**Hand-over after the visit: stationary cell for substations, exchanges and solar stores**

The customer looks after standby batteries and wants a 2 V flooded tubular lead-acid cell to replace ageing ones on existing racks. He would take 20,000 a year. He wants a solid mid-priced cell: service life comes before purchase price, but he compares quotes.

**Duty**
- 490 Ah at the ten-hour rate (49 A down to 1.80 V).
- Float at 2.23 V, boost at up to 2.40 V and 25 A.
- At least 15 years on float at 20 °C, with no cleaning out of sediment.
- A short of 4.5 kA for up to one second, until the string fuse clears.
- Rooms and huts from -20 to +50 °C.

**What it must fit**
- Case to DIN 40736: 166 x 206 mm, 471 mm high without terminals and vent. Cells stand 178 mm apart on two rails.
- Flexible copper links: lugs 5 mm thick with 10.5 mm holes for M10, 108 mm between the poles. Contact faces are 494 to 501 mm above the rails when new. His fitters tighten to 20 Nm.
- Filler thread M27 x 3, because he owns service plugs with it.
- Nothing higher than 600 mm, also while topping up, because of the tier above.
- At most 45 kg filled. His hoist lifts cells in a sling.

**Service**
- Acid level readable from the aisle without opening the cell.
- Water no more than every two years. Density is measured through the filler.
- Polarity plain at a glance.
- Gas must get out, but acid mist must stay in, and a spark outside must not light the gas inside.
- People knock and lean on the vent: allow 150 N sideways at its top and 300 N down.
- No acid creeping out round the terminals. This is his main complaint about the old cells.

Processes and suppliers are open.

# The design

**What the brief really asks**

The case is fixed, so the 490 Ah must come out of a known volume. I reckon with 12 g of lead dioxide per Ah at 4.1 g/cm³, which needs 490 x 12 / 4.1 = 1.43 L of positive mass.

Fifteen years on float brings the second problem. The positive spines corrode and lengthen; I allow 10 mm. Something must move by that much and still keep acid in.

The third problem is the vent. It has to pass gas, return mist, stop a flame and survive an elbow.

**Seven positives in 150 mm**

The case is 166 mm long outside. After draft and walls, about 150 mm is left at the foot of the plates. Seven positives with 9 mm tubes, eight negatives of 4.5 mm and separators of 3.4 mm give a pitch of 20.3 mm and a pack of 146.6 mm.

- Eight positives in the same length leave tubes of about 6.5 mm. With 3 mm spines they hold only some 0.88 L.
- Six positives allow tubes of 12.4 mm, but the paste is then 4.2 mm deep round the spine instead of 2.5 mm. Its core works poorly, and it adds about 2.5 kg that takes the place of acid.

Each positive has 19 tubes of 8 mm bore. A column is 268 mm high and holds 11.1 cm³ round its spine and fins, so 133 columns hold 1.48 L. Spines of 3.5 mm would cut this to about 1.39 L, which is too little.

**Plates that stand, and a post that slides**

If the plates hung from the lid, it would carry their weight for life. If they stood and the posts were fixed in the lid, 10 mm of growth would push the lid off. So the plates stand on a polypropylene rest and the posts slide in seals.

The rest has four prisms, two for each polarity. They leave 27 mm for sediment, about 0.7 L. Forked feet straddle the prisms and keep the plates from sliding across the jar. The spines' roots reach 12 mm into the woven tubes, so 2 mm is still inside after full growth.

**Keeping acid off the terminal**

A seal that rubs on lead fails as the lead corrodes. I mould a polypropylene sleeve over each post and its maze of five grooves, and let two 29.7 x 3.5 mm O-rings run on it. The lid's well is 35.6 mm and the sleeve 30 mm, so the cord is squeezed from 3.5 to 2.8 mm, or 20%. A screwed collar shuts the rings in and guides the post. Collars in red and blue also tell the poles apart. The post can rise 13 mm before its thicker foot reaches the lid.

The link bears on a tinned brass insert cast into the post. A hexagon on the insert takes a second spanner. Without it, 20 Nm would put 16 x 20,000 / (π x 24³) = 7 MPa of shear into the lead at the lowest groove, and lead creeps at that.

**Metal and current**

Grids are lead with 1.7% antimony; posts and straps have 3%. The smallest section in the common path is the insert round its stud hole, 176 mm². At 4.5 kA that is 26 A/mm², which warms brass by about 14 K in a second. The lugs, at about 5 A/mm², hardly notice.

**Separators, guard and acid**

Corrugated microporous sheet keeps unlike plates 3.4 mm apart, and its upright channels let gas rise. It overlaps the plates by 16 mm above, 4 mm at the sides and 5 mm below. A perforated guard keeps the hydrometer off it. Two ribbed spacers take up the jar's draft.

The cell holds 8.3 L of acid of 1.24 kg/L, with about 3.3 kg of sulphuric acid in it. A full discharge uses 490 x 3.66 g = 1.8 kg.

**A jar one can read**

Clear SAN shows the level. Its lines at 385 and 411 mm lie above the straps, which end at 382 mm when new. Between the lines are 0.75 L of water. After full growth the positive strap reaches 392 mm and can stand dry near the lower line. Both lines must therefore move up by at least 7 mm, which isn't in the model yet. The walls are 4 mm: acid at 0.005 MPa over a 190 mm span gives at most 0.5 x 0.005 x (190/4)² = 5.6 MPa. What SAN bears for years in acid has to come from a creep test.

The ABS lid is glued over a tongue on the jar. Hot-plate welding would need a true rim, and tall walls bow; a glue gap of 0.5 mm each side forgives that.

**The vent**

A flap valve can stick, and a plain hole lets a flame in. I use a dome of porous silicon carbide above two baffles with their holes on opposite sides. At 25 A the cell makes about 16 L/h of gas. Through a 7 mm hole this moves at 0.12 m/s, slow enough for coarse drops to settle and drain back; fine mist is left to the dome. The plug stops on the neck's rim with its gasket squeezed from 2 to 1.6 mm.

**Processes at 20,000 a year**

- Jar, lid, rest, spacers, guard, bottom bars, collars, plug and baffles are injection moulded. They get even walls and draft, with unscrewing cores for internal threads.
- Grids are pressure die cast, parted in their middle plane, with all bars drafted.
- Posts are gravity die cast round their inserts, and straps are cast onto lugs and posts. Neither needs machining.
- Inserts are turned from hexagon bar. Gaskets are die cut. Domes are pressed and fired. Separators are corrugated hot.
- Woven tubes, O-rings, M10 x 40 dog-point set screws, conical washers and nuts are bought.

**Order of assembly**

1. Push the tubes over the spines, fill them, press on the bottom bars and cure. Paste and cure the negatives.
2. Cast posts round inserts and mould on the sleeves.
3. Stack the plates and separators, then cast the straps. Slide in the guard and add the spacers.
4. Put the rest in the jar, lower the pack onto it and glue on the lid.
5. Fit O-rings, collars, studs, washers and nuts.
6. Fill, charge and screw in the finished plug.

**Check against the brief**

- Capacity 490 Ah: to be tested. The positive mass is enough for 504 Ah by the figures above.
- 15 years on float, no cleaning: to be tested. The 10 mm of growth is an estimate.
- 4.5 kA for one second: to be tested. By calculation insert, posts and lugs warm by less than 20 K, but the cast joints are unproven.
- -20 to +50 °C: missed at the cold end for a cell left fully discharged. Its acid falls to about 17% and starts to freeze near -10 °C. A charged cell is safe, as its acid freezes below -40 °C. A discharge slower than ten hours takes more than 490 Ah and leaves the acid weaker still. Stronger acid would cost life on float, so before any delivery to huts with frost I ask the customer: may a cut-off end the discharge earlier there? After how many Ah has to be worked out, and the model has no such cut-off. The hot end isn't shown: glue, jar and lid have to be tested at 50 °C.
- Case 166 x 206 x 471 mm: met, with 178 - 166 = 12 mm between cells.
- Links: met. Poles are 108 mm apart, faces at 496 mm when new, and the M10 studs stand 18 mm proud. The positive face may end 10 mm higher, and its link must follow.
- 20 Nm: met for the lead, with a second spanner on the hexagon. The stud is open: it is pulled by about 20,000 / (0.2 x 10) = 10,000 N, or 172 MPa on 58 mm², plus twist. Soft 316 yields near 205 MPa, so the order must name a harder grade.
- M27 x 3 filler: met. Only 113 mm are free above its neck, so water goes in, and acid for the density reading is drawn up, through a hose.
- 600 mm: met, 546 mm closed and about 562 mm as the plug comes out.
- 45 kg: met, 38.5 kg. The sling goes under the jar, so the lid has no handles.
- Polarity at a glance: met, by the collars.
- Level from the aisle: met. The jar has the same two lines on the positive pole's side and on the opposite wall; with one pair, a cell that stands turned round would hide its lines. The second pair takes a second slide in the jar's mould.
- Water every two years: to be tested. At an assumed 0.1 A of float current the cell loses about 0.3 L a year.
- Mist and flame: to be tested.
- Knocks on the vent: to be tested. I estimate 22 MPa in the lid, half its yield, but 37 MPa in one corner of its ribs, which needs a fillet first. The dome and the 300 N down are still to be worked out.
- Dry terminals: to be tested. If the plays of collar and post add up on one side, the O-ring squeeze there falls to about 8%. If that leaks, both plays of 0.2 mm must shrink.
- Price: not costed.

One more point stays open. The rising post drags on the lid, by an estimated 140 N, and nothing pulls it back. A rib across each well is there to keep the bore round; whether it still does so after years of creep in the ABS has to be tested. If not, the well needs more than its 2.5 mm of wall.

design.py (build123d, millimetres) builds the pieces and their assembly, and ends with product, the parts list, where each made piece names the folder of its shop programs. Its other words: bodies: what moves as one, the first standing still; joins: how the copies of a body hold; joints: a tree, each at 0 in the pose drawn; order: each copy with the way it comes from, and how far; show: about six seconds of the product at work; in_place: wound, tied or threaded where it sits; yearly: how many are made in a year; spec: the ratings, loads, sizes and flows of such a product; tools: tool points with their payload; fills: oil, gas, sand, potting or vacuum in a vessel, not drawn.

FILE: design.py
"""Flooded tubular lead-acid cell, 2 V, 490 Ah (7 OPzS 490). The plates stand along x; the positive pole is at -y."""
from math import radians, tan

from build123d import *


GRID_METAL, GRID_ALLOY = "zinc", "lead alloy PbSb1.7"
POLE_METAL, POLE_ALLOY = "brass CC754S", "lead alloy PbSb3, poured at 450 C"
PASTE = "cement"
POSITIVE_PASTE = "75% lead monoxide and 25% red lead; pickled, cured, and formed to lead dioxide"
NEGATIVE_PASTE = "leady oxide with acid and expander; cured, and formed to sponge lead"
POROUS_SHEET = "microporous PVC and silica"

# General
DRAFT, RIB_DRAFT, GRID_DRAFT, CAST_DRAFT = 1, 0.5, 8, 3
PLAY, EDGE, FILLET, LEAD_IN = 0.5, 0.5, 0.8, 1.5
GROWTH = 10  # the spines lengthen so much in their life, and lift the positive post

# Jar and lid
CASE_L, CASE_H, CASE_R = 166, 471, 8
CASE_W = 206
LID_H, LID_WALL, LID_EDGE_R = 20, 2.5, 4
SEAM_Z, UNDER = CASE_H - LID_H, LID_H - LID_WALL
JAR_WALL, JAR_INSET, JAR_FOOT_R = 4, 0.25, 6
JAR_DRAFT = 0.5
LEVELS, LEVEL_X, LEVEL_W, LEVEL_DEPTH = (385, 411), (-71, 51), 3, 0.5
SKIRT, LIP_T, LIP_H, GLUE_GAP, GLUE_BED = 1.6, 2.2, 13, 0.5, 1  # tongue and groove, filled with two-part glue
LID_RIB_T, LID_RIB_H, LID_RIB_PITCH = 1.5, 16, 20
REST_Z = 31
REST_L, REST_W, REST_T, TIES, TIE_H = 148.5, 188, 3, 3, 12
POS_PRISMS, NEG_PRISMS = (-38, 38), (-72, 72)  # each group stands on a pair of its own

# Plate pack
POSITIVES = 7
NEGATIVES = POSITIVES + 1
FOOT_H, PLATE_H, SEP_H = 5, 302, 323
PLATE_Z = REST_Z + FOOT_H
FOOT_W, FORK_H, FORK_W, FORK_MOUTH = 12, 4, 3.5, 7  # each foot straddles its prism
TUBE_D, NEG_T, SEP_T = 9, 4.5, 3.4
PLATE_PITCH = TUBE_D + NEG_T + 2 * SEP_T
PACK_L = POSITIVES * PLATE_PITCH + NEG_T
PLATE_W, LUG_W = 180, 26
TOP_BAR_H, TOP_BAR_T = 8, 5.5
SPRUE_PAD = (16, 2.5)
TUBES, TUBE_PITCH, CLOTH, SELVEDGE = 19, 9.5, 0.5, 2
TUBE_BORE, TUBE_TOP = TUBE_D - 2 * CLOTH, PLATE_H - TOP_BAR_H
SPINE_D, SPINE_NECK_D, SPINE_NECK_L, ROOT_CONE, ROOT_H = 3, 3.8, 15, 3, GROWTH + 2
FIN_Z, FIN_FOOT, FIN_TIP, FIN_PLAY = (25, 110, 195), (1.5, 10), (0.8, 3), 0.15  # four fins at each height
BOTTOM_BAR_H, STOPPER_H, SPINE_GRIP, SPINE_FIT = 3, 8, 4, 0.1
BARB, BARB_L, ROOT_BARBS = 0.2, 2, (0, 5)  # roots and stoppers stretch the tubes by 5%
ROOT_END, STOPPER_TOP = TUBE_TOP - ROOT_H, BOTTOM_BAR_H + STOPPER_H
FRAME, WIRE_W, WINDOWS = 5, 2.5, (10, 20)
SEP_W, SEP_SHEET, WAVES, WAVE_PITCH, SEP_CREST, SEP_R, TRIM = 188.5, 0.8, 15, 12, 3, 1.5, 0.1
SPACER_W, SPACER_T, SPACER_RIBS, SPACER_RIB_PITCH, SPACER_RIB_T = 185.5, 1.2, 5, 40, 0.9
GUARD_L, GUARD_T, GUARD_PLAY, GUARD_HOLE, GUARD_PITCH, GUARD_HOLES = PACK_L - PLAY, 1.5, 0.8, 6, 12, (12, 6)

# Straps, posts and terminals
STRAP_Z, STRAP_H, STRAP_EDGE_R = 365, 17, 2
STRAP_L = {POSITIVES: 144, NEGATIVES: 154}
POST_Y, STRAP_W, STRAP_R, LUG_DIP, POST_DIP = 54, 42, 6, 6, 6
LUG_TOP = STRAP_Z + LUG_DIP - PLATE_Z
POST_TOP, POST_D, POST_FOOT_D, POST_DRAFT, POST_NOSE = 486, 30, 34.5, 0.6, 2
POST_H = POST_TOP - STRAP_Z - STRAP_H
SLEEVE_L, CORE_D, MAZE_Z, MAZE_W, MAZE_DEPTH = 50, 26, (-45, -37, -29, -21, -13), 4, 1  # the post can rise by 13
TERMINAL_AF, TERMINAL_H, HEAD_CONE, HEAD_TURN = 22, 10, 2, 30
TERMINAL_Z = POST_TOP + TERMINAL_H
INSERT_D, INSERT_L, GROOVES, GROOVE_W, GROOVE_D = 18, 42, (22, 30), 3.15, 15
STUD_D, STUD_PITCH, STUD_OUT = 10, 1.5, 18  # stud M10 for a link's lug up to 5 thick, with a hole of 10.5
STUD_L, DOG_D, DOG_L, KEY_AF, KEY_DEPTH = 40, 7, 5, 5, 4  # set screw ISO 4028 M10 x 40
TAP_DRILL, TAP_DEPTH = 8.5, STUD_L - STUD_OUT - DOG_L + 1.5 * STUD_PITCH
DRILL_POINT = TAP_DRILL / 2 * tan(radians(31))
DRILL_DEPTH = STUD_L - STUD_OUT - DRILL_POINT * (1 - DOG_D / TAP_DRILL)  # the dog point seats in the drill's cone
WASHER_D, WASHER_BORE, WASHER_T = 23, 10.5, 2.5
NUT_AF, NUT_H, NUT_TURN = 16, 8.4, 20
NUT_Z = TERMINAL_Z + WASHER_T

# Post seals
RING_BORE, CORD, RINGS, RING_ROOM, WELL_D = 29.7, 3.5, 2, 4.7, 35.6  # O-ring P30 to JIS B 2401, squeezed 20%: it seals with the post against its collar
GUIDE_PLAY = 0.2  # the collar keeps the post in the middle of its O-rings
COLLAR_AF, COLLAR_H, COLLAR_FALL, COLLAR_THREAD, COLLAR_PITCH, COLLAR_L = 46, 3.5, 1.2, 39, 1.5, 8
WELL_TOP = LID_H - COLLAR_L
WELL_FLOOR = WELL_TOP - LEAD_IN - RINGS * RING_ROOM
SEAL_Z = SEAM_Z + WELL_FLOOR + RING_ROOM

# Vent plug
NECK_D, NECK_H = 36, 16
NECK_TOP, PLUG_Z = LID_H + NECK_H, CASE_H + NECK_H
VENT_THREAD, VENT_PITCH, STEM_L, UNDERCUT_D = 27, 3, 16, 24  # filler thread M27 x 3
GASKET_D, GASKET_BORE, GASKET_T = 30.5, 23.5, 2  # it has room to spread in its seat
SEAT_D, SEAT_DEPTH = 33, 1.6  # the plug stops on the neck's rim at 20% of squeeze
SEAT_Z, UNDERCUT_L = NECK_TOP - SEAT_DEPTH, GASKET_T + EDGE
CUP_D, CUP_H, GRIP_D, GRIP_H = 37, 11, 43, 14
GRIP_RIBS, GRIP_RIB_D = 12, 2.4
DOME_D, DOME_H, DOME_RISE = 37, 45, 4
PLUG_WALL, STEM_WALL, DOME_WALL = 2.5, 4, 5
DOME_GAP = 0.3  # for the glue, round a dome that strays 1% in firing
BAFFLES, BAFFLE_WALL, BAFFLE_HOLE, BAFFLE_PLAY, KEY_D = 2, 1.5, 7, 0.2, 2
BAFFLE_SKIRT_D, BAFFLE_FALL, DRAIN_W = 25, 0.8, 4
BAFFLE_H = CUP_H / BAFFLES - BAFFLE_PLAY
GATE_FLAT = CUP_D / 2 - PLUG_WALL - BAFFLE_PLAY - EDGE  # keeps the gate's vestige off the cup's wall

ON_EDGE = (Align.CENTER, Align.MIN)


def lean(height, angle=DRAFT):
    return height * tan(radians(angle))


def row(count, pitch):
    return [(i - (count - 1) / 2) * pitch for i in range(count)]


POS_X, NEG_X, POLE_Y = row(POSITIVES, PLATE_PITCH), row(NEGATIVES, PLATE_PITCH), (-POST_Y, POST_Y)
TUBE_PLACES = [(0, y) for y in row(TUBES, TUBE_PITCH)]
GUARD_W, HEADROOM = 2 * POST_Y - LUG_W - 2 * PLAY, STRAP_Z - REST_Z - SEP_H - GUARD_PLAY


def turned(*points):
    """The solid that an outline of (radius, z) sweeps about z; a third number rounds that corner."""
    with BuildPart() as part:
        with BuildSketch(Plane.XZ) as section:
            with BuildLine():
                Polyline(*[p[:2] for p in points], close=True)
            make_face()
            for r, z, radius in (p for p in points if len(p) == 3):
                fillet(section.vertices().sort_by_distance((r, z, 0))[0], radius)
        revolve(axis=Axis.Z)
    return part.part


def ring(outside, bore, thickness):
    return turned((bore / 2, 0), (outside / 2, 0), (outside / 2, thickness), (bore / 2, thickness))


def hexagon(across_flats, height, *outline):
    """A hexagon, turned to an outline."""
    with BuildPart() as part:
        with BuildSketch():
            RegularPolygon(across_flats / 2, 6, major_radius=False)
        extrude(amount=height)
        add(turned(*outline), mode=Mode.INTERSECT)
    return part.part


def case_block(inset, z0, z1, taper, radius=None):
    """The case's outline, set in by inset at z0, drawn to z1 and narrowing by the taper."""
    with BuildPart() as part:
        with BuildSketch(Plane.XY.offset(z0)):
            Rectangle(CASE_L - 2 * inset, CASE_W - 2 * inset)
        extrude(amount=z1 - z0, taper=taper)
        fillet([e for e in part.edges() if e.bounding_box().size.Z > 1], radius or CASE_R - inset)
    return part.part


def jar_inset(z):
    """How far the jar's outside stands inside the case's outline at a height."""
    return JAR_INSET + lean(SEAM_Z - z, JAR_DRAFT)


def make_jar():
    rim = SEAM_Z + UNDER - GLUE_BED
    with BuildPart() as room:
        add(case_block(jar_inset(rim) + JAR_WALL, rim, JAR_WALL, JAR_DRAFT, CASE_R - JAR_WALL))
        fillet(room.edges().group_by(Axis.Z)[0], JAR_FOOT_R - JAR_WALL)
    with BuildPart() as jar:
        add(case_block(JAR_INSET, SEAM_Z, 0, JAR_DRAFT, CASE_R))
        fillet(jar.edges().group_by(Axis.Z)[0], JAR_FOOT_R)  # the flat base stands on the rack's rails
        add(case_block(SKIRT + GLUE_GAP, SEAM_Z, rim, DRAFT))
        add(room.part, mode=Mode.SUBTRACT)
        chamfer(jar.edges().group_by(Axis.Z)[-1], EDGE)
        for z in LEVELS:  # the acid is kept between these two lines; either pole's side may face the aisle
            for side in (1, -1):
                with BuildSketch(Plane.XZ.offset(side * (CASE_W / 2 - jar_inset(z) - LEVEL_DEPTH))):
                    with Locations((side * sum(LEVEL_X) / 2, z)):
                        Rectangle(LEVEL_X[1] - LEVEL_X[0], LEVEL_W)
                extrude(amount=side * JAR_WALL, mode=Mode.SUBTRACT)
    return jar.part


def make_lid():
    lip = JAR_INSET + JAR_WALL + GLUE_GAP
    thread, mouth, well, hole = COLLAR_THREAD / 2, POST_D / 2 + CORD, WELL_D / 2, POST_D / 2 + PLAY
    filler, seat, foot, w = VENT_THREAD / 2, SEAT_D / 2, UNDER - LID_RIB_H, LID_WALL
    with BuildPart() as room:
        add(case_block(SKIRT, 0, UNDER, DRAFT))
        fillet(room.edges().group_by(Axis.Z)[-1], LID_EDGE_R - LID_WALL)
    with BuildPart() as inner_lip:  # its chamfer gathers a wall that bows inward
        add(case_block(lip - lean(LIP_H, JAR_DRAFT), UNDER, UNDER - LIP_H, JAR_DRAFT))
        chamfer(inner_lip.edges().group_by(Axis.Z)[0], LEAD_IN)
        add(case_block(lip + LIP_T - lean(LIP_H), UNDER - LIP_H, UNDER, DRAFT), mode=Mode.SUBTRACT)
    with BuildPart() as lid:
        add(case_block(0, 0, LID_H, DRAFT))
        fillet(lid.edges().group_by(Axis.Z)[-1], LID_EDGE_R)
        add(room.part, mode=Mode.SUBTRACT)
        chamfer(lid.faces().sort_by(Axis.Z)[0].inner_wires()[0].edges(), EDGE)
        add(inner_lip.part)
        # Two ribs each way brace the filler neck against a push on the plug; one across each well keeps it round as the post drags on it
        for span, angle, places in ((CASE_L, 0, [*row(2, LID_RIB_PITCH), *POLE_Y]), (CASE_W, 90, row(2, LID_RIB_PITCH))):
            with BuildSketch(Plane.XY.offset(UNDER).rotated((0, 0, angle))):
                with Locations(*[(0, y) for y in places]):
                    Rectangle(span - 2 * lip - LIP_T, LID_RIB_T)
            extrude(amount=-LID_RIB_H, taper=RIB_DRAFT)
        # A well for each post: thread for the collar, then lead-in, bore and floor for the O-rings
        with Locations(*[(0, y) for y in POLE_Y]):
            add(turned((0, UNDER), (thread + w + lean(COLLAR_L), UNDER), (thread + w, WELL_TOP - EDGE),
                       (well + w + lean(WELL_TOP - WELL_FLOOR), WELL_TOP - w), (well + w, WELL_FLOOR - w, w), (0, WELL_FLOOR - w)))
            add(turned((0, LID_H), (thread, LID_H), (thread, WELL_TOP), (mouth, WELL_TOP), (well, WELL_TOP - LEAD_IN),
                       (well, WELL_FLOOR), (hole, WELL_FLOOR), (hole + LEAD_IN, WELL_FLOOR - w), (0, WELL_FLOOR - w)), mode=Mode.SUBTRACT)
        # Filler neck: a rim round the gasket's seat, and a chamfered mouth
        add(turned((0, foot), (filler + w + EDGE - lean(LID_RIB_H), foot), (filler + w + EDGE, UNDER), (NECK_D / 2 + w, UNDER),
                   (NECK_D / 2 + w, LID_H), (NECK_D / 2, LID_H, FILLET), (NECK_D / 2 - lean(NECK_H), NECK_TOP), (0, NECK_TOP)))
        add(turned((0, NECK_TOP), (seat + lean(SEAT_DEPTH), NECK_TOP), (seat, SEAT_Z), (filler + EDGE, SEAT_Z), (filler, SEAT_Z - EDGE),
                   (filler, NECK_TOP - STEM_L), (filler + EDGE, foot), (0, foot)), mode=Mode.SUBTRACT)
    return lid.part


def make_bottom_rest():
    """Prisms carry the plates over the sludge; low ties join them, and the ends clear the jar's round corners."""
    with BuildPart() as outline:
        Box(REST_L, REST_W, REST_Z, align=(Align.CENTER, *ON_EDGE))
        chamfer(outline.edges().group_by(Axis.Z)[0], JAR_FOOT_R - JAR_WALL)
    with BuildPart() as rest:
        with BuildSketch():
            with Locations(*[(0, y) for y in POS_PRISMS + NEG_PRISMS]):
                Rectangle(REST_L, REST_T)
        extrude(amount=REST_Z - JAR_WALL, taper=RIB_DRAFT)
        with BuildSketch():
            with GridLocations(REST_L / TIES, 0, TIES, 1):
                Rectangle(REST_T, REST_W)
        extrude(amount=TIE_H, taper=DRAFT)
        add(outline.part, mode=Mode.INTERSECT)
    return rest.part


def cast_bar(y, z0, z1, width, thickness):
    """A bar of a grid, drafted both ways from the plate's middle plane."""
    with BuildPart() as bar:
        with BuildSketch(Plane.YZ):
            with Locations((y, z0)):
                Rectangle(width, z1 - z0, align=ON_EDGE)
        extrude(amount=thickness / 2, both=True, taper=GRID_DRAFT)
    return bar.part


def lug(y, thickness):
    return cast_bar(y, PLATE_H - FRAME / 2, LUG_TOP, LUG_W, thickness)


def forks(prisms, taper=0):
    """The flared notches by which a plate's feet find their prisms, and keep the plate from sliding across the jar."""
    with BuildPart() as notches:
        with BuildSketch(Plane.YZ):
            with Locations(*[(y, -FOOT_H) for y in prisms]):
                Polygon((-FORK_MOUTH / 2, -FORK_H), (FORK_MOUTH / 2, -FORK_H), (FORK_W / 2, 0), (-FORK_W / 2, 0), align=None)
        extrude(amount=NEG_T / 2, both=True, taper=taper)
    return notches.part


def spine():
    """Fins keep it in the middle of its tube during filling; a cone leads the cloth onto the barbed root, which shuts the tube."""
    tip, r, root = STOPPER_TOP - SPINE_GRIP, SPINE_D / 2, TUBE_BORE / 2
    barbs = [(root + out, ROOT_END + z + up) for z in ROOT_BARBS for out, up in ((0, 0), (BARB, BARB_L), (0, BARB_L + BARB))]
    with BuildPart() as fin:
        for x, size in ((r / 2, FIN_FOOT), (root - FIN_PLAY, FIN_TIP)):
            with BuildSketch(Plane.YZ.offset(x)):
                Rectangle(*size)
        loft(ruled=True)
    with BuildPart() as part:
        add(turned((0, tip), (r - EDGE, tip), (r, tip + 2 * EDGE), (r, ROOT_END - SPINE_NECK_L), (SPINE_NECK_D / 2, ROOT_END - ROOT_CONE),
                   *barbs, (root, TUBE_TOP), (0, TUBE_TOP + TOP_BAR_H / 4)))
        with Locations(*[(0, 0, z) for z in FIN_Z]), PolarLocations(0, 4):
            add(fin.part)
    return part.part


def make_positive_grid():
    """Top bar, lug and spines."""
    with BuildPart() as grid:
        add(cast_bar(0, TUBE_TOP, PLATE_H, PLATE_W, TOP_BAR_T))
        add(lug(-POST_Y, TOP_BAR_T))
        with BuildSketch(Plane.YZ.offset(TUBE_BORE / 2 + BARB)):  # the sprue is cropped at this pad
            with Locations((0, PLATE_H - TOP_BAR_H / 2 + EDGE)):
                Rectangle(*SPRUE_PAD)
        extrude(amount=-TOP_BAR_T / 2, taper=-GRID_DRAFT)
        with Locations(*TUBE_PLACES):
            add(spine())
    return grid.part


def make_gauntlet():
    """A row of porous polyester tubes, woven in one piece and stiffened with resin; bought cut to length."""
    with BuildPart() as gauntlet:
        with BuildSketch(Plane.XY.offset(BOTTOM_BAR_H)):
            Rectangle(2 * CLOTH, PLATE_W + 2 * SELVEDGE)
            with Locations(*TUBE_PLACES):
                Circle(TUBE_D / 2)
                Circle(TUBE_BORE / 2, mode=Mode.SUBTRACT)
        extrude(amount=TUBE_TOP - BOTTOM_BAR_H)
    return gauntlet.part


def make_positive_mass():
    """The column of lead dioxide that fills one tube round its spine."""
    with BuildPart() as mass:
        with BuildSketch(Plane.XY.offset(STOPPER_TOP)):
            Circle(TUBE_BORE / 2)
        extrude(amount=ROOT_END - ROOT_CONE - STOPPER_TOP)
        add(spine(), mode=Mode.SUBTRACT)
        # The paste also fills the thin wedges over the fins' ramps and round the root's cone; they are left off
        with Locations(*[(0, 0, z) for z in FIN_Z]), PolarLocations(0, 2, angular_range=180):
            Box(TUBE_D, *FIN_FOOT, mode=Mode.SUBTRACT)
    return mass.part


def make_bottom_bar():
    """A barbed stopper is driven into each tube; its socket grips and centres the spine's tip."""
    r, socket, crest = TUBE_BORE / 2, (SPINE_D - SPINE_FIT) / 2, STOPPER_TOP - BARB_L
    with BuildPart() as bar:
        with BuildSketch(Plane.XY.offset(BOTTOM_BAR_H)):
            SlotOverall(PLATE_W, TUBE_D, rotation=90)
        extrude(amount=-BOTTOM_BAR_H, taper=DRAFT)
        with BuildSketch():
            with Locations(*[(0, y) for y in POS_PRISMS]):
                Rectangle(BOTTOM_BAR_H, FOOT_W)
        extrude(amount=-FOOT_H - FORK_H, taper=DRAFT)
        add(forks(POS_PRISMS), mode=Mode.SUBTRACT)
        with Locations(*TUBE_PLACES):
            add(turned((socket - EDGE / 2, BOTTOM_BAR_H), (r + BARB, BOTTOM_BAR_H), (r, crest - EDGE), (r + BARB, crest),
                       (r - BARB, STOPPER_TOP), (socket + EDGE / 2, STOPPER_TOP), (socket, STOPPER_TOP - EDGE),
                       (socket, STOPPER_TOP - SPINE_GRIP + EDGE)))
    return bar.part


def make_negative_grid():
    """Upright wires lie in one half of the frame and level wires in the other, so that the paste weaves round them."""
    wide, high = PLATE_W - 2 * FRAME, PLATE_H - 2 * FRAME
    middle = Plane.YZ.shift_origin((0, 0, PLATE_H / 2))
    with BuildPart() as grid:
        add(cast_bar(0, 0, PLATE_H, PLATE_W, NEG_T))
        with BuildSketch(middle):
            Rectangle(wide, high)
        extrude(amount=NEG_T / 2, both=True, taper=-GRID_DRAFT, mode=Mode.SUBTRACT)
        add(lug(POST_Y, NEG_T))
        add([cast_bar(y, -FOOT_H - FORK_H, FRAME / 2, FOOT_W, NEG_T) for y in NEG_PRISMS])
        add(forks(NEG_PRISMS, -GRID_DRAFT), mode=Mode.SUBTRACT)
        with BuildSketch(middle):
            with GridLocations(wide / WINDOWS[0], 0, WINDOWS[0] - 1, 1):
                Rectangle(WIRE_W, high + FRAME)
        extrude(amount=-NEG_T / 2, taper=GRID_DRAFT)
        with BuildSketch(middle):
            with GridLocations(0, high / WINDOWS[1], 1, WINDOWS[1] - 1):
                Rectangle(wide + FRAME, WIRE_W)
        extrude(amount=NEG_T / 2, taper=GRID_DRAFT)
    return grid.part


def make_negative_mass():
    """Sponge lead, struck off level with the grid's frame."""
    with BuildPart() as mass:
        with Locations((0, 0, PLATE_H / 2)):
            Box(NEG_T, PLATE_W - FRAME, PLATE_H - FRAME)
        add(make_negative_grid(), mode=Mode.SUBTRACT)
    return mass.part


def separator_wave(width=SEP_W):
    """(x, y) along the separator's -x face. The waves' pitch isn't the tubes', so that some crests bear on tubes however it lies."""
    low, high, foot = -SEP_T / 2, SEP_T / 2 - SEP_SHEET, (WAVE_PITCH - SEP_CREST) / 2
    waves = [p for y in row(WAVES, WAVE_PITCH) for p in ((low, y - foot), (high, y - SEP_CREST / 2), (high, y + SEP_CREST / 2), (low, y + foot))]
    return [(low, -width / 2), *waves, (low, width / 2)]


def make_separator():
    """Microporous sheet: ions pass through it, gas rises in its channels, and its waves yield if the pack comes out thick."""
    with BuildPart() as separator:
        with BuildSketch(Plane.XY.offset(TRIM)):
            with BuildLine():
                FilletPolyline(*separator_wave(), radius=SEP_R)
                offset(amount=SEP_SHEET, side=Side.RIGHT)
            make_face()
        extrude(amount=SEP_H - 2 * TRIM)
    return separator.part


def make_side_spacer():
    """Wedge ribs follow the jar's draft; its top shuts the guard in and stops under the negative strap, so that it cannot float."""
    def room(z):
        return (CASE_L - PACK_L) / 2 - jar_inset(REST_Z + z) - JAR_WALL - PLAY

    with BuildPart() as spacer:
        with BuildSketch(Plane.YZ):
            Rectangle(SPACER_W, SEP_H + HEADROOM, align=ON_EDGE)
        extrude(amount=SPACER_T)
        for y in row(SPACER_RIBS, SPACER_RIB_PITCH):
            with BuildSketch(Plane.XZ.offset(y)):
                Polygon((0, FRAME), (room(FRAME), FRAME), (room(PLATE_H), PLATE_H), (0, PLATE_H), align=None)
            extrude(amount=SPACER_RIB_T / 2, both=True)
    return spacer.part


def make_plate_guard():
    """Keeps the hydrometer off the separators, and holds them down by its flanges under the straps."""
    with BuildPart() as guard:
        with BuildSketch():
            Rectangle(GUARD_L, GUARD_W)
            with GridLocations(GUARD_PITCH, GUARD_PITCH, *GUARD_HOLES):
                Circle(GUARD_HOLE / 2, mode=Mode.SUBTRACT)
        extrude(amount=GUARD_T)
        with BuildSketch(Plane.XY.offset(GUARD_T)):
            with GridLocations(0, GUARD_W - GUARD_T, 1, 2):
                Rectangle(GUARD_L, GUARD_T)
        extrude(amount=HEADROOM - GUARD_T, taper=DRAFT)
    return guard.part


def insert_shank():
    """(radius, z) up the part of the insert that the post is cast round."""
    r, g = INSERT_D / 2, GROOVE_D / 2
    grooves = [p for z in GROOVES[::-1] for p in ((r, -z - GROOVE_W), (g, -z - GROOVE_W), (g, -z), (r, -z))]
    return [(0, -INSERT_L), (r, -INSERT_L), *grooves, (r, 0)]


def make_insert():
    """The link's lug lies on its head. A second spanner holds the hexagon against the nut's 20 Nm, which so stays out of the plates."""
    r, top, tap, drill = TERMINAL_AF / 2, TERMINAL_H, STUD_D / 2, TAP_DRILL / 2
    with BuildPart() as insert:
        add(hexagon(TERMINAL_AF, top, (0, 0), (r + HEAD_CONE, 0), (r + HEAD_CONE, top - HEAD_CONE), (r - EDGE, top), (0, top)))
        add(turned(*insert_shank(), (0, 0)))
        add(turned((0, top), (tap + EDGE, top), (tap, top - EDGE), (tap, top - TAP_DEPTH), (drill, top - TAP_DEPTH),
                   (drill, top - DRILL_DEPTH), (0, top - DRILL_DEPTH - DRILL_POINT)), mode=Mode.SUBTRACT)
    return insert.part


def make_post():
    """Under the sleeve, a maze of grooves anchors the plastic and lengthens the way that acid must creep."""
    foot, core, root, flank = POST_FOOT_D / 2, CORE_D / 2, CORE_D / 2 - MAZE_DEPTH, MAZE_DEPTH / 2
    maze = [p for z in MAZE_Z[::-1] for p in ((core, z + MAZE_W), (root, z + MAZE_W - flank), (root, z + flank), (core, z))]
    return turned(*insert_shank(), (core - LEAD_IN, 0), (core, -2 * POST_NOSE), *maze, (core, EDGE - SLEEVE_L),
                  (foot - lean(POST_H - SLEEVE_L, POST_DRAFT), -SLEEVE_L), (foot, -POST_H),
                  (foot - lean(POST_DIP, CAST_DRAFT), -POST_H - POST_DIP), (0, -POST_H - POST_DIP))


def sleeve_radius(z):
    """At a height above the floor."""
    return POST_D / 2 - lean(z - SEAL_Z, RIB_DRAFT)


def make_post_sleeve():
    """Moulded over the post, so that the O-rings slide on seamless plastic and never on corroded lead."""
    nose = 2 * POST_NOSE
    with BuildPart() as sleeve:
        add(turned((INSERT_D / 2, -SLEEVE_L), (sleeve_radius(POST_TOP - SLEEVE_L), -SLEEVE_L), (sleeve_radius(POST_TOP - nose), -nose),
                   (POST_D / 2 - POST_NOSE, 0), (INSERT_D / 2, 0)))
        add(make_post(), mode=Mode.SUBTRACT)
    return sleeve.part


def cast_in(plates):
    """The lugs of one group and its post, where they stand in their strap."""
    one_lug = lug(0, TOP_BAR_T if plates == POSITIVES else NEG_T)
    return [Pos(0, 0, POST_TOP - STRAP_Z) * make_post(), *[Pos(x, 0, PLATE_Z - STRAP_Z) * one_lug for x in row(plates, PLATE_PITCH)]]


def strap(plates):
    with BuildPart() as part:
        with BuildSketch():
            RectangleRounded(STRAP_L[plates], STRAP_W, STRAP_R)
        extrude(amount=STRAP_H, taper=CAST_DRAFT)
        fillet(part.edges().group_by(Axis.Z)[-1], STRAP_EDGE_R)
        add(cast_in(plates), mode=Mode.SUBTRACT)
    return part.part


def make_positive_strap():
    return strap(POSITIVES)


def make_negative_strap():
    return strap(NEGATIVES)


def make_collar():
    """Shuts the O-rings' housing and guides the post. Its hexagon stands proud of the lid and sheds spills; its colour tells the pole."""
    thread, nose, foot, end = COLLAR_THREAD / 2, WELL_D / 2 - GUIDE_PLAY, PLAY - COLLAR_L, -COLLAR_L - LEAD_IN
    bore = sleeve_radius(CASE_H + COLLAR_H) + GUIDE_PLAY
    with BuildPart() as collar:
        add(hexagon(COLLAR_AF, COLLAR_H, (0, 0), (2 * bore, 0), (2 * bore, COLLAR_H - COLLAR_FALL), (bore, COLLAR_H), (0, COLLAR_H)))
        add(turned((0, 0), (thread, 0), (thread, foot + EDGE), (thread - EDGE, foot), (nose, foot), (nose, end), (0, end)))
        add(turned((0, end), (bore + lean(COLLAR_H - end), end), (bore, COLLAR_H), (0, COLLAR_H)), mode=Mode.SUBTRACT)
    return collar.part


def make_plug_body():
    """Threaded stem with an undercut that keeps the gasket, cup for the baffles, and a ribbed grip that is the dome's socket."""
    stem, cup, grip, socket = VENT_THREAD / 2, CUP_D / 2, GRIP_D / 2, DOME_D / 2 + DOME_GAP
    top, w = CUP_H + GRIP_H, PLUG_WALL
    with BuildPart() as body:
        add(turned((stem - STEM_WALL, -STEM_L), (stem - LEAD_IN, -STEM_L), (stem, LEAD_IN - STEM_L), (stem, -UNDERCUT_L),
                   (UNDERCUT_D / 2, -GASKET_T), (UNDERCUT_D / 2, 0), (cup - lean(CUP_H), 0, EDGE), (cup, CUP_H, FILLET),
                   (grip - lean(GRIP_H), CUP_H), (grip, top), (socket + lean(GRIP_H), top), (socket, CUP_H + w),
                   (cup - w + lean(CUP_H), CUP_H + w), (cup - w, w, FILLET), (stem - STEM_WALL + lean(STEM_L), w, FILLET)))
        with BuildSketch(Plane.XY.offset(w)):  # keys for the baffles
            with PolarLocations(cup - w, 2, start_angle=90):
                Circle(KEY_D / 2)
        extrude(amount=CUP_H, taper=DRAFT)
        with BuildSketch(Plane.XY.offset(top)):
            with PolarLocations(grip, GRIP_RIBS):
                Circle(GRIP_RIB_D / 2)
        extrude(amount=-GRIP_H, taper=DRAFT)
    return body.part


def make_baffle():
    """A dished disc on a skirt, drained by a hole off its centre. Two make the labyrinth: the upper one seats
    only with its skirt's gap over the lower one's peg, and then their holes are opposite."""
    cup, skirt, w = CUP_D / 2 - PLUG_WALL, BAFFLE_SKIRT_D / 2, BAFFLE_WALL
    r, under, hole_x = cup - BAFFLE_PLAY, BAFFLE_H - w - BAFFLE_FALL / 2, skirt - 2 * w - BAFFLE_HOLE / 2
    with BuildPart() as baffle:
        add(turned((skirt - w, 0), (skirt - lean(under), 0), (skirt, under), (r, under), (r, BAFFLE_H), (0, BAFFLE_H), (0, under),
                   (skirt - w - lean(under), under)))
        split(bisect_by=Plane.YZ.offset(GATE_FLAT), keep=Keep.BOTTOM)
        for x, z, radius in ((0, BAFFLE_H, skirt - 1.5 * w), (hole_x, BAFFLE_H - BAFFLE_FALL, BAFFLE_HOLE / 2)):
            with BuildSketch(Plane.XY.shift_origin((x, 0, 0)).offset(z)):
                Circle(radius)
        loft(mode=Mode.SUBTRACT)
        with Locations((hole_x, 0)):
            Hole(BAFFLE_HOLE / 2)
        with PolarLocations(cup, 2, start_angle=90):
            Hole(KEY_D / 2 + BAFFLE_PLAY)
        with Locations((0, skirt, under / 2)):  # the gap also drains the ring outside the skirt
            Box(DRAIN_W, 3 * w, under, mode=Mode.SUBTRACT)
        with BuildSketch(Plane.XY.offset(BAFFLE_H)):
            with Locations((0, w / 2 - skirt)):
                Circle(KEY_D / 2)
        extrude(amount=KEY_D, taper=DRAFT)
    return baffle.part


def make_filter_dome():
    """Open-pored ceramic: the gas leaves through its whole wall, and a flame cannot enter."""
    r, side, w = DOME_D / 2, DOME_H - DOME_RISE, DOME_WALL
    with BuildPart() as dome:
        with BuildSketch(Plane.XZ):
            with BuildLine():
                Polyline((r - w, side - w + EDGE), (r - w, 0), (r - EDGE, 0), (r, EDGE), (r, side))
                TangentArc((0, DOME_H), (r, side), tangent=(1, 0))
                Line((0, DOME_H), (0, DOME_H - w))
                TangentArc((0, DOME_H - w), (r - w, side - w + EDGE), tangent=(1, 0))
            make_face()
            fillet([v for v in vertices() if v.X > 1 and v.Y > DOME_H / 2], w / 2)
        revolve(axis=Axis.Z)
    return dome.part


def make_plug_gasket():
    return ring(GASKET_D, GASKET_BORE, GASKET_T)


def make_o_ring():
    with BuildPart() as o_ring:
        Torus((RING_BORE + CORD) / 2, CORD / 2)
    return o_ring.part


def make_stud():
    """Driven home by its socket, until its dog point seats."""
    r, end = STUD_D / 2, DOG_L - STUD_L
    with BuildPart() as stud:
        add(turned((0, 0), (r - EDGE, 0), (r, -EDGE), (r, end + EDGE), (r - EDGE, end), (DOG_D / 2, end), (DOG_D / 2, -STUD_L), (0, -STUD_L)))
        with BuildSketch():
            RegularPolygon(KEY_AF / 2, 6, major_radius=False)
        extrude(amount=-KEY_DEPTH, mode=Mode.SUBTRACT)
    return stud.part


def make_spring_washer():
    return ring(WASHER_D, WASHER_BORE, WASHER_T)


def make_nut():
    r, cone = NUT_AF / 2, NUT_H / 4
    return hexagon(NUT_AF, NUT_H, (STUD_D / 2, 0), (r, 0), (r + cone, cone), (r + cone, NUT_H - cone), (r, NUT_H), (STUD_D / 2, NUT_H))


if __name__ == "__main__":
    positive_grid, gauntlet, positive_mass, bottom_bar = make_positive_grid(), make_gauntlet(), make_positive_mass(), make_bottom_bar()
    negative_grid, negative_mass, separator, spacer = make_negative_grid(), make_negative_mass(), make_separator(), make_side_spacer()
    post, insert, collar, o_ring, baffle = make_post(), make_insert(), make_collar(), make_o_ring(), make_baffle()
    sleeve, stud, spring_washer, nut = make_post_sleeve(), make_stud(), make_spring_washer(), make_nut()
    assembly = Compound(children=[
        Location() * make_jar(),  # Jar-1
        Location((0, 0, JAR_WALL)) * make_bottom_rest(),  # Bottom rest-1
        *[Location((x, 0, PLATE_Z)) * positive_grid for x in POS_X],  # Positive grid
        *[Location((x, 0, PLATE_Z)) * gauntlet for x in POS_X],  # Gauntlet
        *[Location((x, y, PLATE_Z)) * positive_mass for x in POS_X for _, y in TUBE_PLACES],  # Positive mass
        *[Location((x, 0, PLATE_Z)) * bottom_bar for x in POS_X],  # Bottom bar
        *[Location((x, 0, PLATE_Z)) * negative_grid for x in NEG_X],  # Negative grid
        *[Location((x, 0, PLATE_Z)) * negative_mass for x in NEG_X],  # Negative mass
        *[Location((x, 0, REST_Z), a) * Pos(-(TUBE_D + SEP_T) / 2, 0) * separator for x in POS_X for a in (0, 180)],  # Separator
        *[Location((0, 0, REST_Z), a) * Pos(PACK_L / 2, 0) * spacer for a in (180, 0)],  # Side spacer
        Location((0, 0, REST_Z + SEP_H)) * make_plate_guard(),  # Plate guard-1
        Location((0, -POST_Y, STRAP_Z)) * make_positive_strap(),  # Positive strap-1
        Location((0, POST_Y, STRAP_Z)) * make_negative_strap(),  # Negative strap-1
        *[Location((0, y, POST_TOP)) * post for y in POLE_Y],  # Post
        *[Location((0, y, POST_TOP), HEAD_TURN) * insert for y in POLE_Y],  # Insert
        *[Location((0, y, POST_TOP)) * sleeve for y in POLE_Y],  # Post sleeve
        Location((0, 0, SEAM_Z)) * make_lid(),  # Lid-1
        *[Location((0, y, SEAM_Z + WELL_FLOOR + CORD / 2 + i * (CORD + PLAY))) * o_ring for y in POLE_Y for i in range(RINGS)],  # O-ring
        Location((0, -POST_Y, CASE_H)) * collar,  # Red collar-1
        Location((0, POST_Y, CASE_H)) * collar,  # Blue collar-1
        *[Location((0, y, TERMINAL_Z + STUD_OUT)) * stud for y in POLE_Y],  # Stud
        *[Location((0, y, TERMINAL_Z)) * spring_washer for y in POLE_Y],  # Spring washer
        *[Location((0, y, NUT_Z), NUT_TURN) * nut for y in POLE_Y],  # Nut
        Location((0, 0, PLUG_Z - GASKET_T)) * make_plug_gasket(),  # Plug gasket-1
        Location((0, 0, PLUG_Z)) * make_plug_body(),  # Plug body-1
        *[Location((0, 0, PLUG_Z + PLUG_WALL + i * BAFFLE_H), 180 * i) * baffle for i in range(BAFFLES)],  # Baffle
        Location((0, 0, PLUG_Z + CUP_H + PLUG_WALL)) * make_filter_dome(),  # Filter dome-1
    ])


def made(name, material, finish, **more):
    return {name: {"folder": name.lower().replace(" ", "_"), "material": material, "finish": finish, **more}}


def stainless(name, **more):
    return {"bought": name, "material": "stainless steel 316", "finish": "stainless steel", **more}


def thread(male, d, pitch, y, z0, z1):
    return {"male": male, "d": d, "pitch": pitch, "from": [0, y, z0], "to": [0, y, z1]}


def unscrews(body, y, z, pitch, turns):
    return {"name": body, "type": "screw", "on": "cell", "moves": body, "at": [0, y, z], "axis": [0, 0, 1],
            "pitch": pitch, "range": [0, 360 * turns], "comes_out": True}


def put(*copies, way=(0, 0, 1), travel=60):
    return {"put": list(copies), "from": list(way), "travel": travel}


def columns(plate):
    return [f"Positive mass-{(plate - 1) * TUBES + k + 1}" for k in range(TUBES)]


# Plug and collars engage four or five turns, as closures do: their threads hold more than their thin tubes
LID_THREADS = [thread(False, VENT_THREAD, VENT_PITCH, 0, SEAT_Z, NECK_TOP - STEM_L),
               *[thread(False, COLLAR_THREAD, COLLAR_PITCH, y, LID_H, WELL_TOP) for y in POLE_Y]]
COLLAR_THREADS = [thread(True, COLLAR_THREAD, COLLAR_PITCH, 0, 0, PLAY - COLLAR_L)]
PLUG_THREADS = [thread(True, VENT_THREAD, VENT_PITCH, 0, -UNDERCUT_L, -STEM_L)]
POS, NEG, POLES = range(1, POSITIVES + 1), range(1, NEGATIVES + 1), (1, 2)
STRAPS = ("Positive strap-1", "Negative strap-1")
LEFT, RIGHT, BELOW = (-1, 0, 0), (1, 0, 0), (0, 0, -1)
LEAD = "#3c404a plastic"

product = {
    "name": "Flooded tubular lead-acid cell 2 V 490 Ah",
    "yearly": 20000,
    "pieces": {
        **made("Jar", "SAN", "#78708c clear"),
        **made("Bottom rest", "PP", "black plastic"),
        **made("Positive grid", GRID_METAL, LEAD, stands_for=GRID_ALLOY),
        **made("Positive mass", PASTE, "#3a2018 plastic", stands_for=POSITIVE_PASTE),
        **made("Bottom bar", "HDPE", "#2c3444 plastic"),
        **made("Negative grid", GRID_METAL, "#2a2428 plastic", stands_for=GRID_ALLOY),
        **made("Negative mass", PASTE, "#55585e plastic", stands_for=NEGATIVE_PASTE),
        **made("Separator", "PVC", "#783830 plastic", stands_for=POROUS_SHEET),
        **made("Side spacer", "PP", "#30343c plastic"),
        **made("Plate guard", "PP", "white plastic"),
        **made("Positive strap", POLE_METAL, LEAD, stands_for=POLE_ALLOY),
        **made("Negative strap", POLE_METAL, LEAD, stands_for=POLE_ALLOY),
        **made("Post", POLE_METAL, LEAD, stands_for=POLE_ALLOY),
        **made("Post sleeve", "PP", "#55586a plastic"),
        **made("Insert", "brass C360", "tin"),
        **made("Lid", "ABS", "#b4bcc8 plastic", threads=LID_THREADS),
        **made("Red collar", "ABS", "#c0281e plastic", folder="collar", threads=COLLAR_THREADS),
        **made("Blue collar", "ABS", "#2440a8 plastic", folder="collar", threads=COLLAR_THREADS),
        **made("Plug gasket", "rubber EPDM", "black rubber"),
        **made("Plug body", "ABS", "black plastic", threads=PLUG_THREADS),
        **made("Baffle", "ABS", "black plastic"),
        **made("Filter dome", "ceramic SiC", "#343c42 plastic"),
        "Gauntlet": {"bought": f"woven polyester battery gauntlet, {TUBES} tubes {TUBE_BORE:g} x {TUBE_TOP - BOTTOM_BAR_H}",
                     "material": "fabric", "finish": "#7c88a8 plastic", "grams": 40},
        "O-ring": {"bought": f"ORING {RING_BORE}x{CORD}", "material": "rubber EPDM"},
        "Stud": stainless(f"dog point set screw ISO 4028 M{STUD_D}x{STUD_L}", grams=19,
                          threads=[thread(True, STUD_D, STUD_PITCH, 0, 0, DOG_L - STUD_L)]),
        "Spring washer": stainless(f"conical spring washer DIN 6796 M{STUD_D}", grams=6),
        "Nut": stainless(f"ISO4032 M{STUD_D}"),
    },
    "bodies": {"cell": ["Jar-1"], "plug": ["Plug body-1", "Plug gasket-1", "Baffle-1", "Baffle-2", "Filter dome-1"],
               "plus nut": ["Nut-1"], "minus nut": ["Nut-2"]},
    "joins": [
        # The sockets only centre the spines; the bar is held by its barbs in the gauntlet, and that by the barbed roots
        *[[f"Bottom bar-{i}", f"Positive grid-{i}", "press"] for i in POS],
        *[[column, f"Positive grid-{i}", "glue"] for i in POS for column in columns(i)],
        *[[f"Negative mass-{i}", f"Negative grid-{i}", "glue"] for i in NEG],
        # Posts are cast round their inserts, straps onto lugs and posts; the metals fuse and carry the current
        *[[f"Post-{i}", f"Insert-{i}", "overmould"] for i in POLES],
        *[[STRAPS[0], f"Positive grid-{i}", "overmould"] for i in POS],
        *[[STRAPS[1], f"Negative grid-{i}", "overmould"] for i in NEG],
        *[[STRAPS[i - 1], f"Post-{i}", "overmould"] for i in POLES],
        *[[f"Post sleeve-{i}", f"{core}-{i}", "overmould"] for i in POLES for core in ("Post", "Insert")],
        *[[f"Stud-{i}", f"Insert-{i}", "glue"] for i in POLES],  # thread lock
        ["Lid-1", "Jar-1", "glue"],
        ["Filter dome-1", "Plug body-1", "glue"],
    ],
    "joints": [
        unscrews("plug", 0, PLUG_Z, VENT_PITCH, 5),
        unscrews("plus nut", -POST_Y, NUT_Z, STUD_PITCH, 11),
        unscrews("minus nut", POST_Y, NUT_Z, STUD_PITCH, 11),
    ],
    "fills": [{"in": "Jar-1", "of": "electrolyte", "litres": 5.7}],  # dilute sulphuric acid; the 2.6 L in the pores are left out
    "order": [
        *[{"group": f"positive {i}", "steps": [
            {"put": [f"Positive grid-{i}"]}, put(f"Gauntlet-{i}", way=BELOW, travel=PLATE_H),
            {"put": columns(i), "in_place": "poured"}, put(f"Bottom bar-{i}", way=BELOW)]} for i in POS],
        *[{"group": f"negative {i}", "steps": [{"put": [f"Negative grid-{i}"]}, {"put": [f"Negative mass-{i}"], "in_place": "poured"}]} for i in NEG],
        *[{"group": f"post {i}", "steps": [
            {"put": [f"Insert-{i}"]}, put(f"Post-{i}", way=BELOW), put(f"Post sleeve-{i}", travel=POST_H)]} for i in POLES],
        {"group": "pack", "steps": [
            {"put": ["@negative 1"]},
            *[put(copy, way=RIGHT) for i in POS for copy in (f"Separator-{2 * i - 1}", f"@positive {i}", f"Separator-{2 * i}", f"@negative {i + 1}")],
            *[step for i in POLES for step in (put(f"@post {i}"), put(STRAPS[i - 1], way=RIGHT, travel=CASE_L))],
            # The guard slides in under the straps once they are cold
            put("Plate guard-1", way=RIGHT, travel=CASE_L), put("Side spacer-1", way=LEFT), put("Side spacer-2", way=RIGHT)]},
        {"group": "plug", "steps": [{"put": ["Plug body-1"]}, put("Baffle-1"), put("Baffle-2"), put("Filter dome-1"),
                                    put("Plug gasket-1", way=BELOW)]},
        {"put": ["Jar-1"]}, put("Bottom rest-1", travel=CASE_H), put("@pack", travel=CASE_H), put("Lid-1"),
        put("O-ring-1", "O-ring-3"), put("O-ring-2", "O-ring-4"), put("Red collar-1", "Blue collar-1"),
        *[put(f"{name}-1", f"{name}-2") for name in ("Stud", "Spring washer", "Nut")],
        put("@plug"),  # after filling and the first charge
    ],
    "show": [{"move": {"plug": 1800}, "seconds": 1.5}, {"move": {"plug": 0}, "seconds": 1.5},
             {"move": {"plus nut": 1800, "minus nut": 1800}, "seconds": 1.5}, {"move": {"plus nut": 0, "minus nut": 0}, "seconds": 1.5}],
    "spec": {
        "grams": 38500,
        # The amps are the ten-hour rate. Like all of its kind the cell has no fuse and no earth: the string is fused, and the rack bonded
        "size": [CASE_L, CASE_W, None], "volts": 2, "amps": 49, "ka": 4.5, "watts_lost": 1.2, "celsius": [-20, 50],
        "mates": [["Stud-1", "stud M10"], ["Stud-2", "stud M10"], ["Lid-1", "M27x3"]],
        # Both nuts come off, with the string open; the cell's own 2 V stay on its posts
        "swap": {"pull": [0, 0, 1], "grip": "Jar-1", "release": "plus nut", "live": False, "tools": True},
        "loads": [{"joint": "plus nut", "newton_metres": 20}, {"joint": "minus nut", "newton_metres": 20}, {"in": "Jar-1", "bar": 0.05}],
        "flows": [{"of": "hydrogen", "bar": 0.01, "in": [0, 0, SEAM_Z], "out": [0, 0, PLUG_Z + CUP_H + DOME_H / 2], "bore": 3}],
    },
}
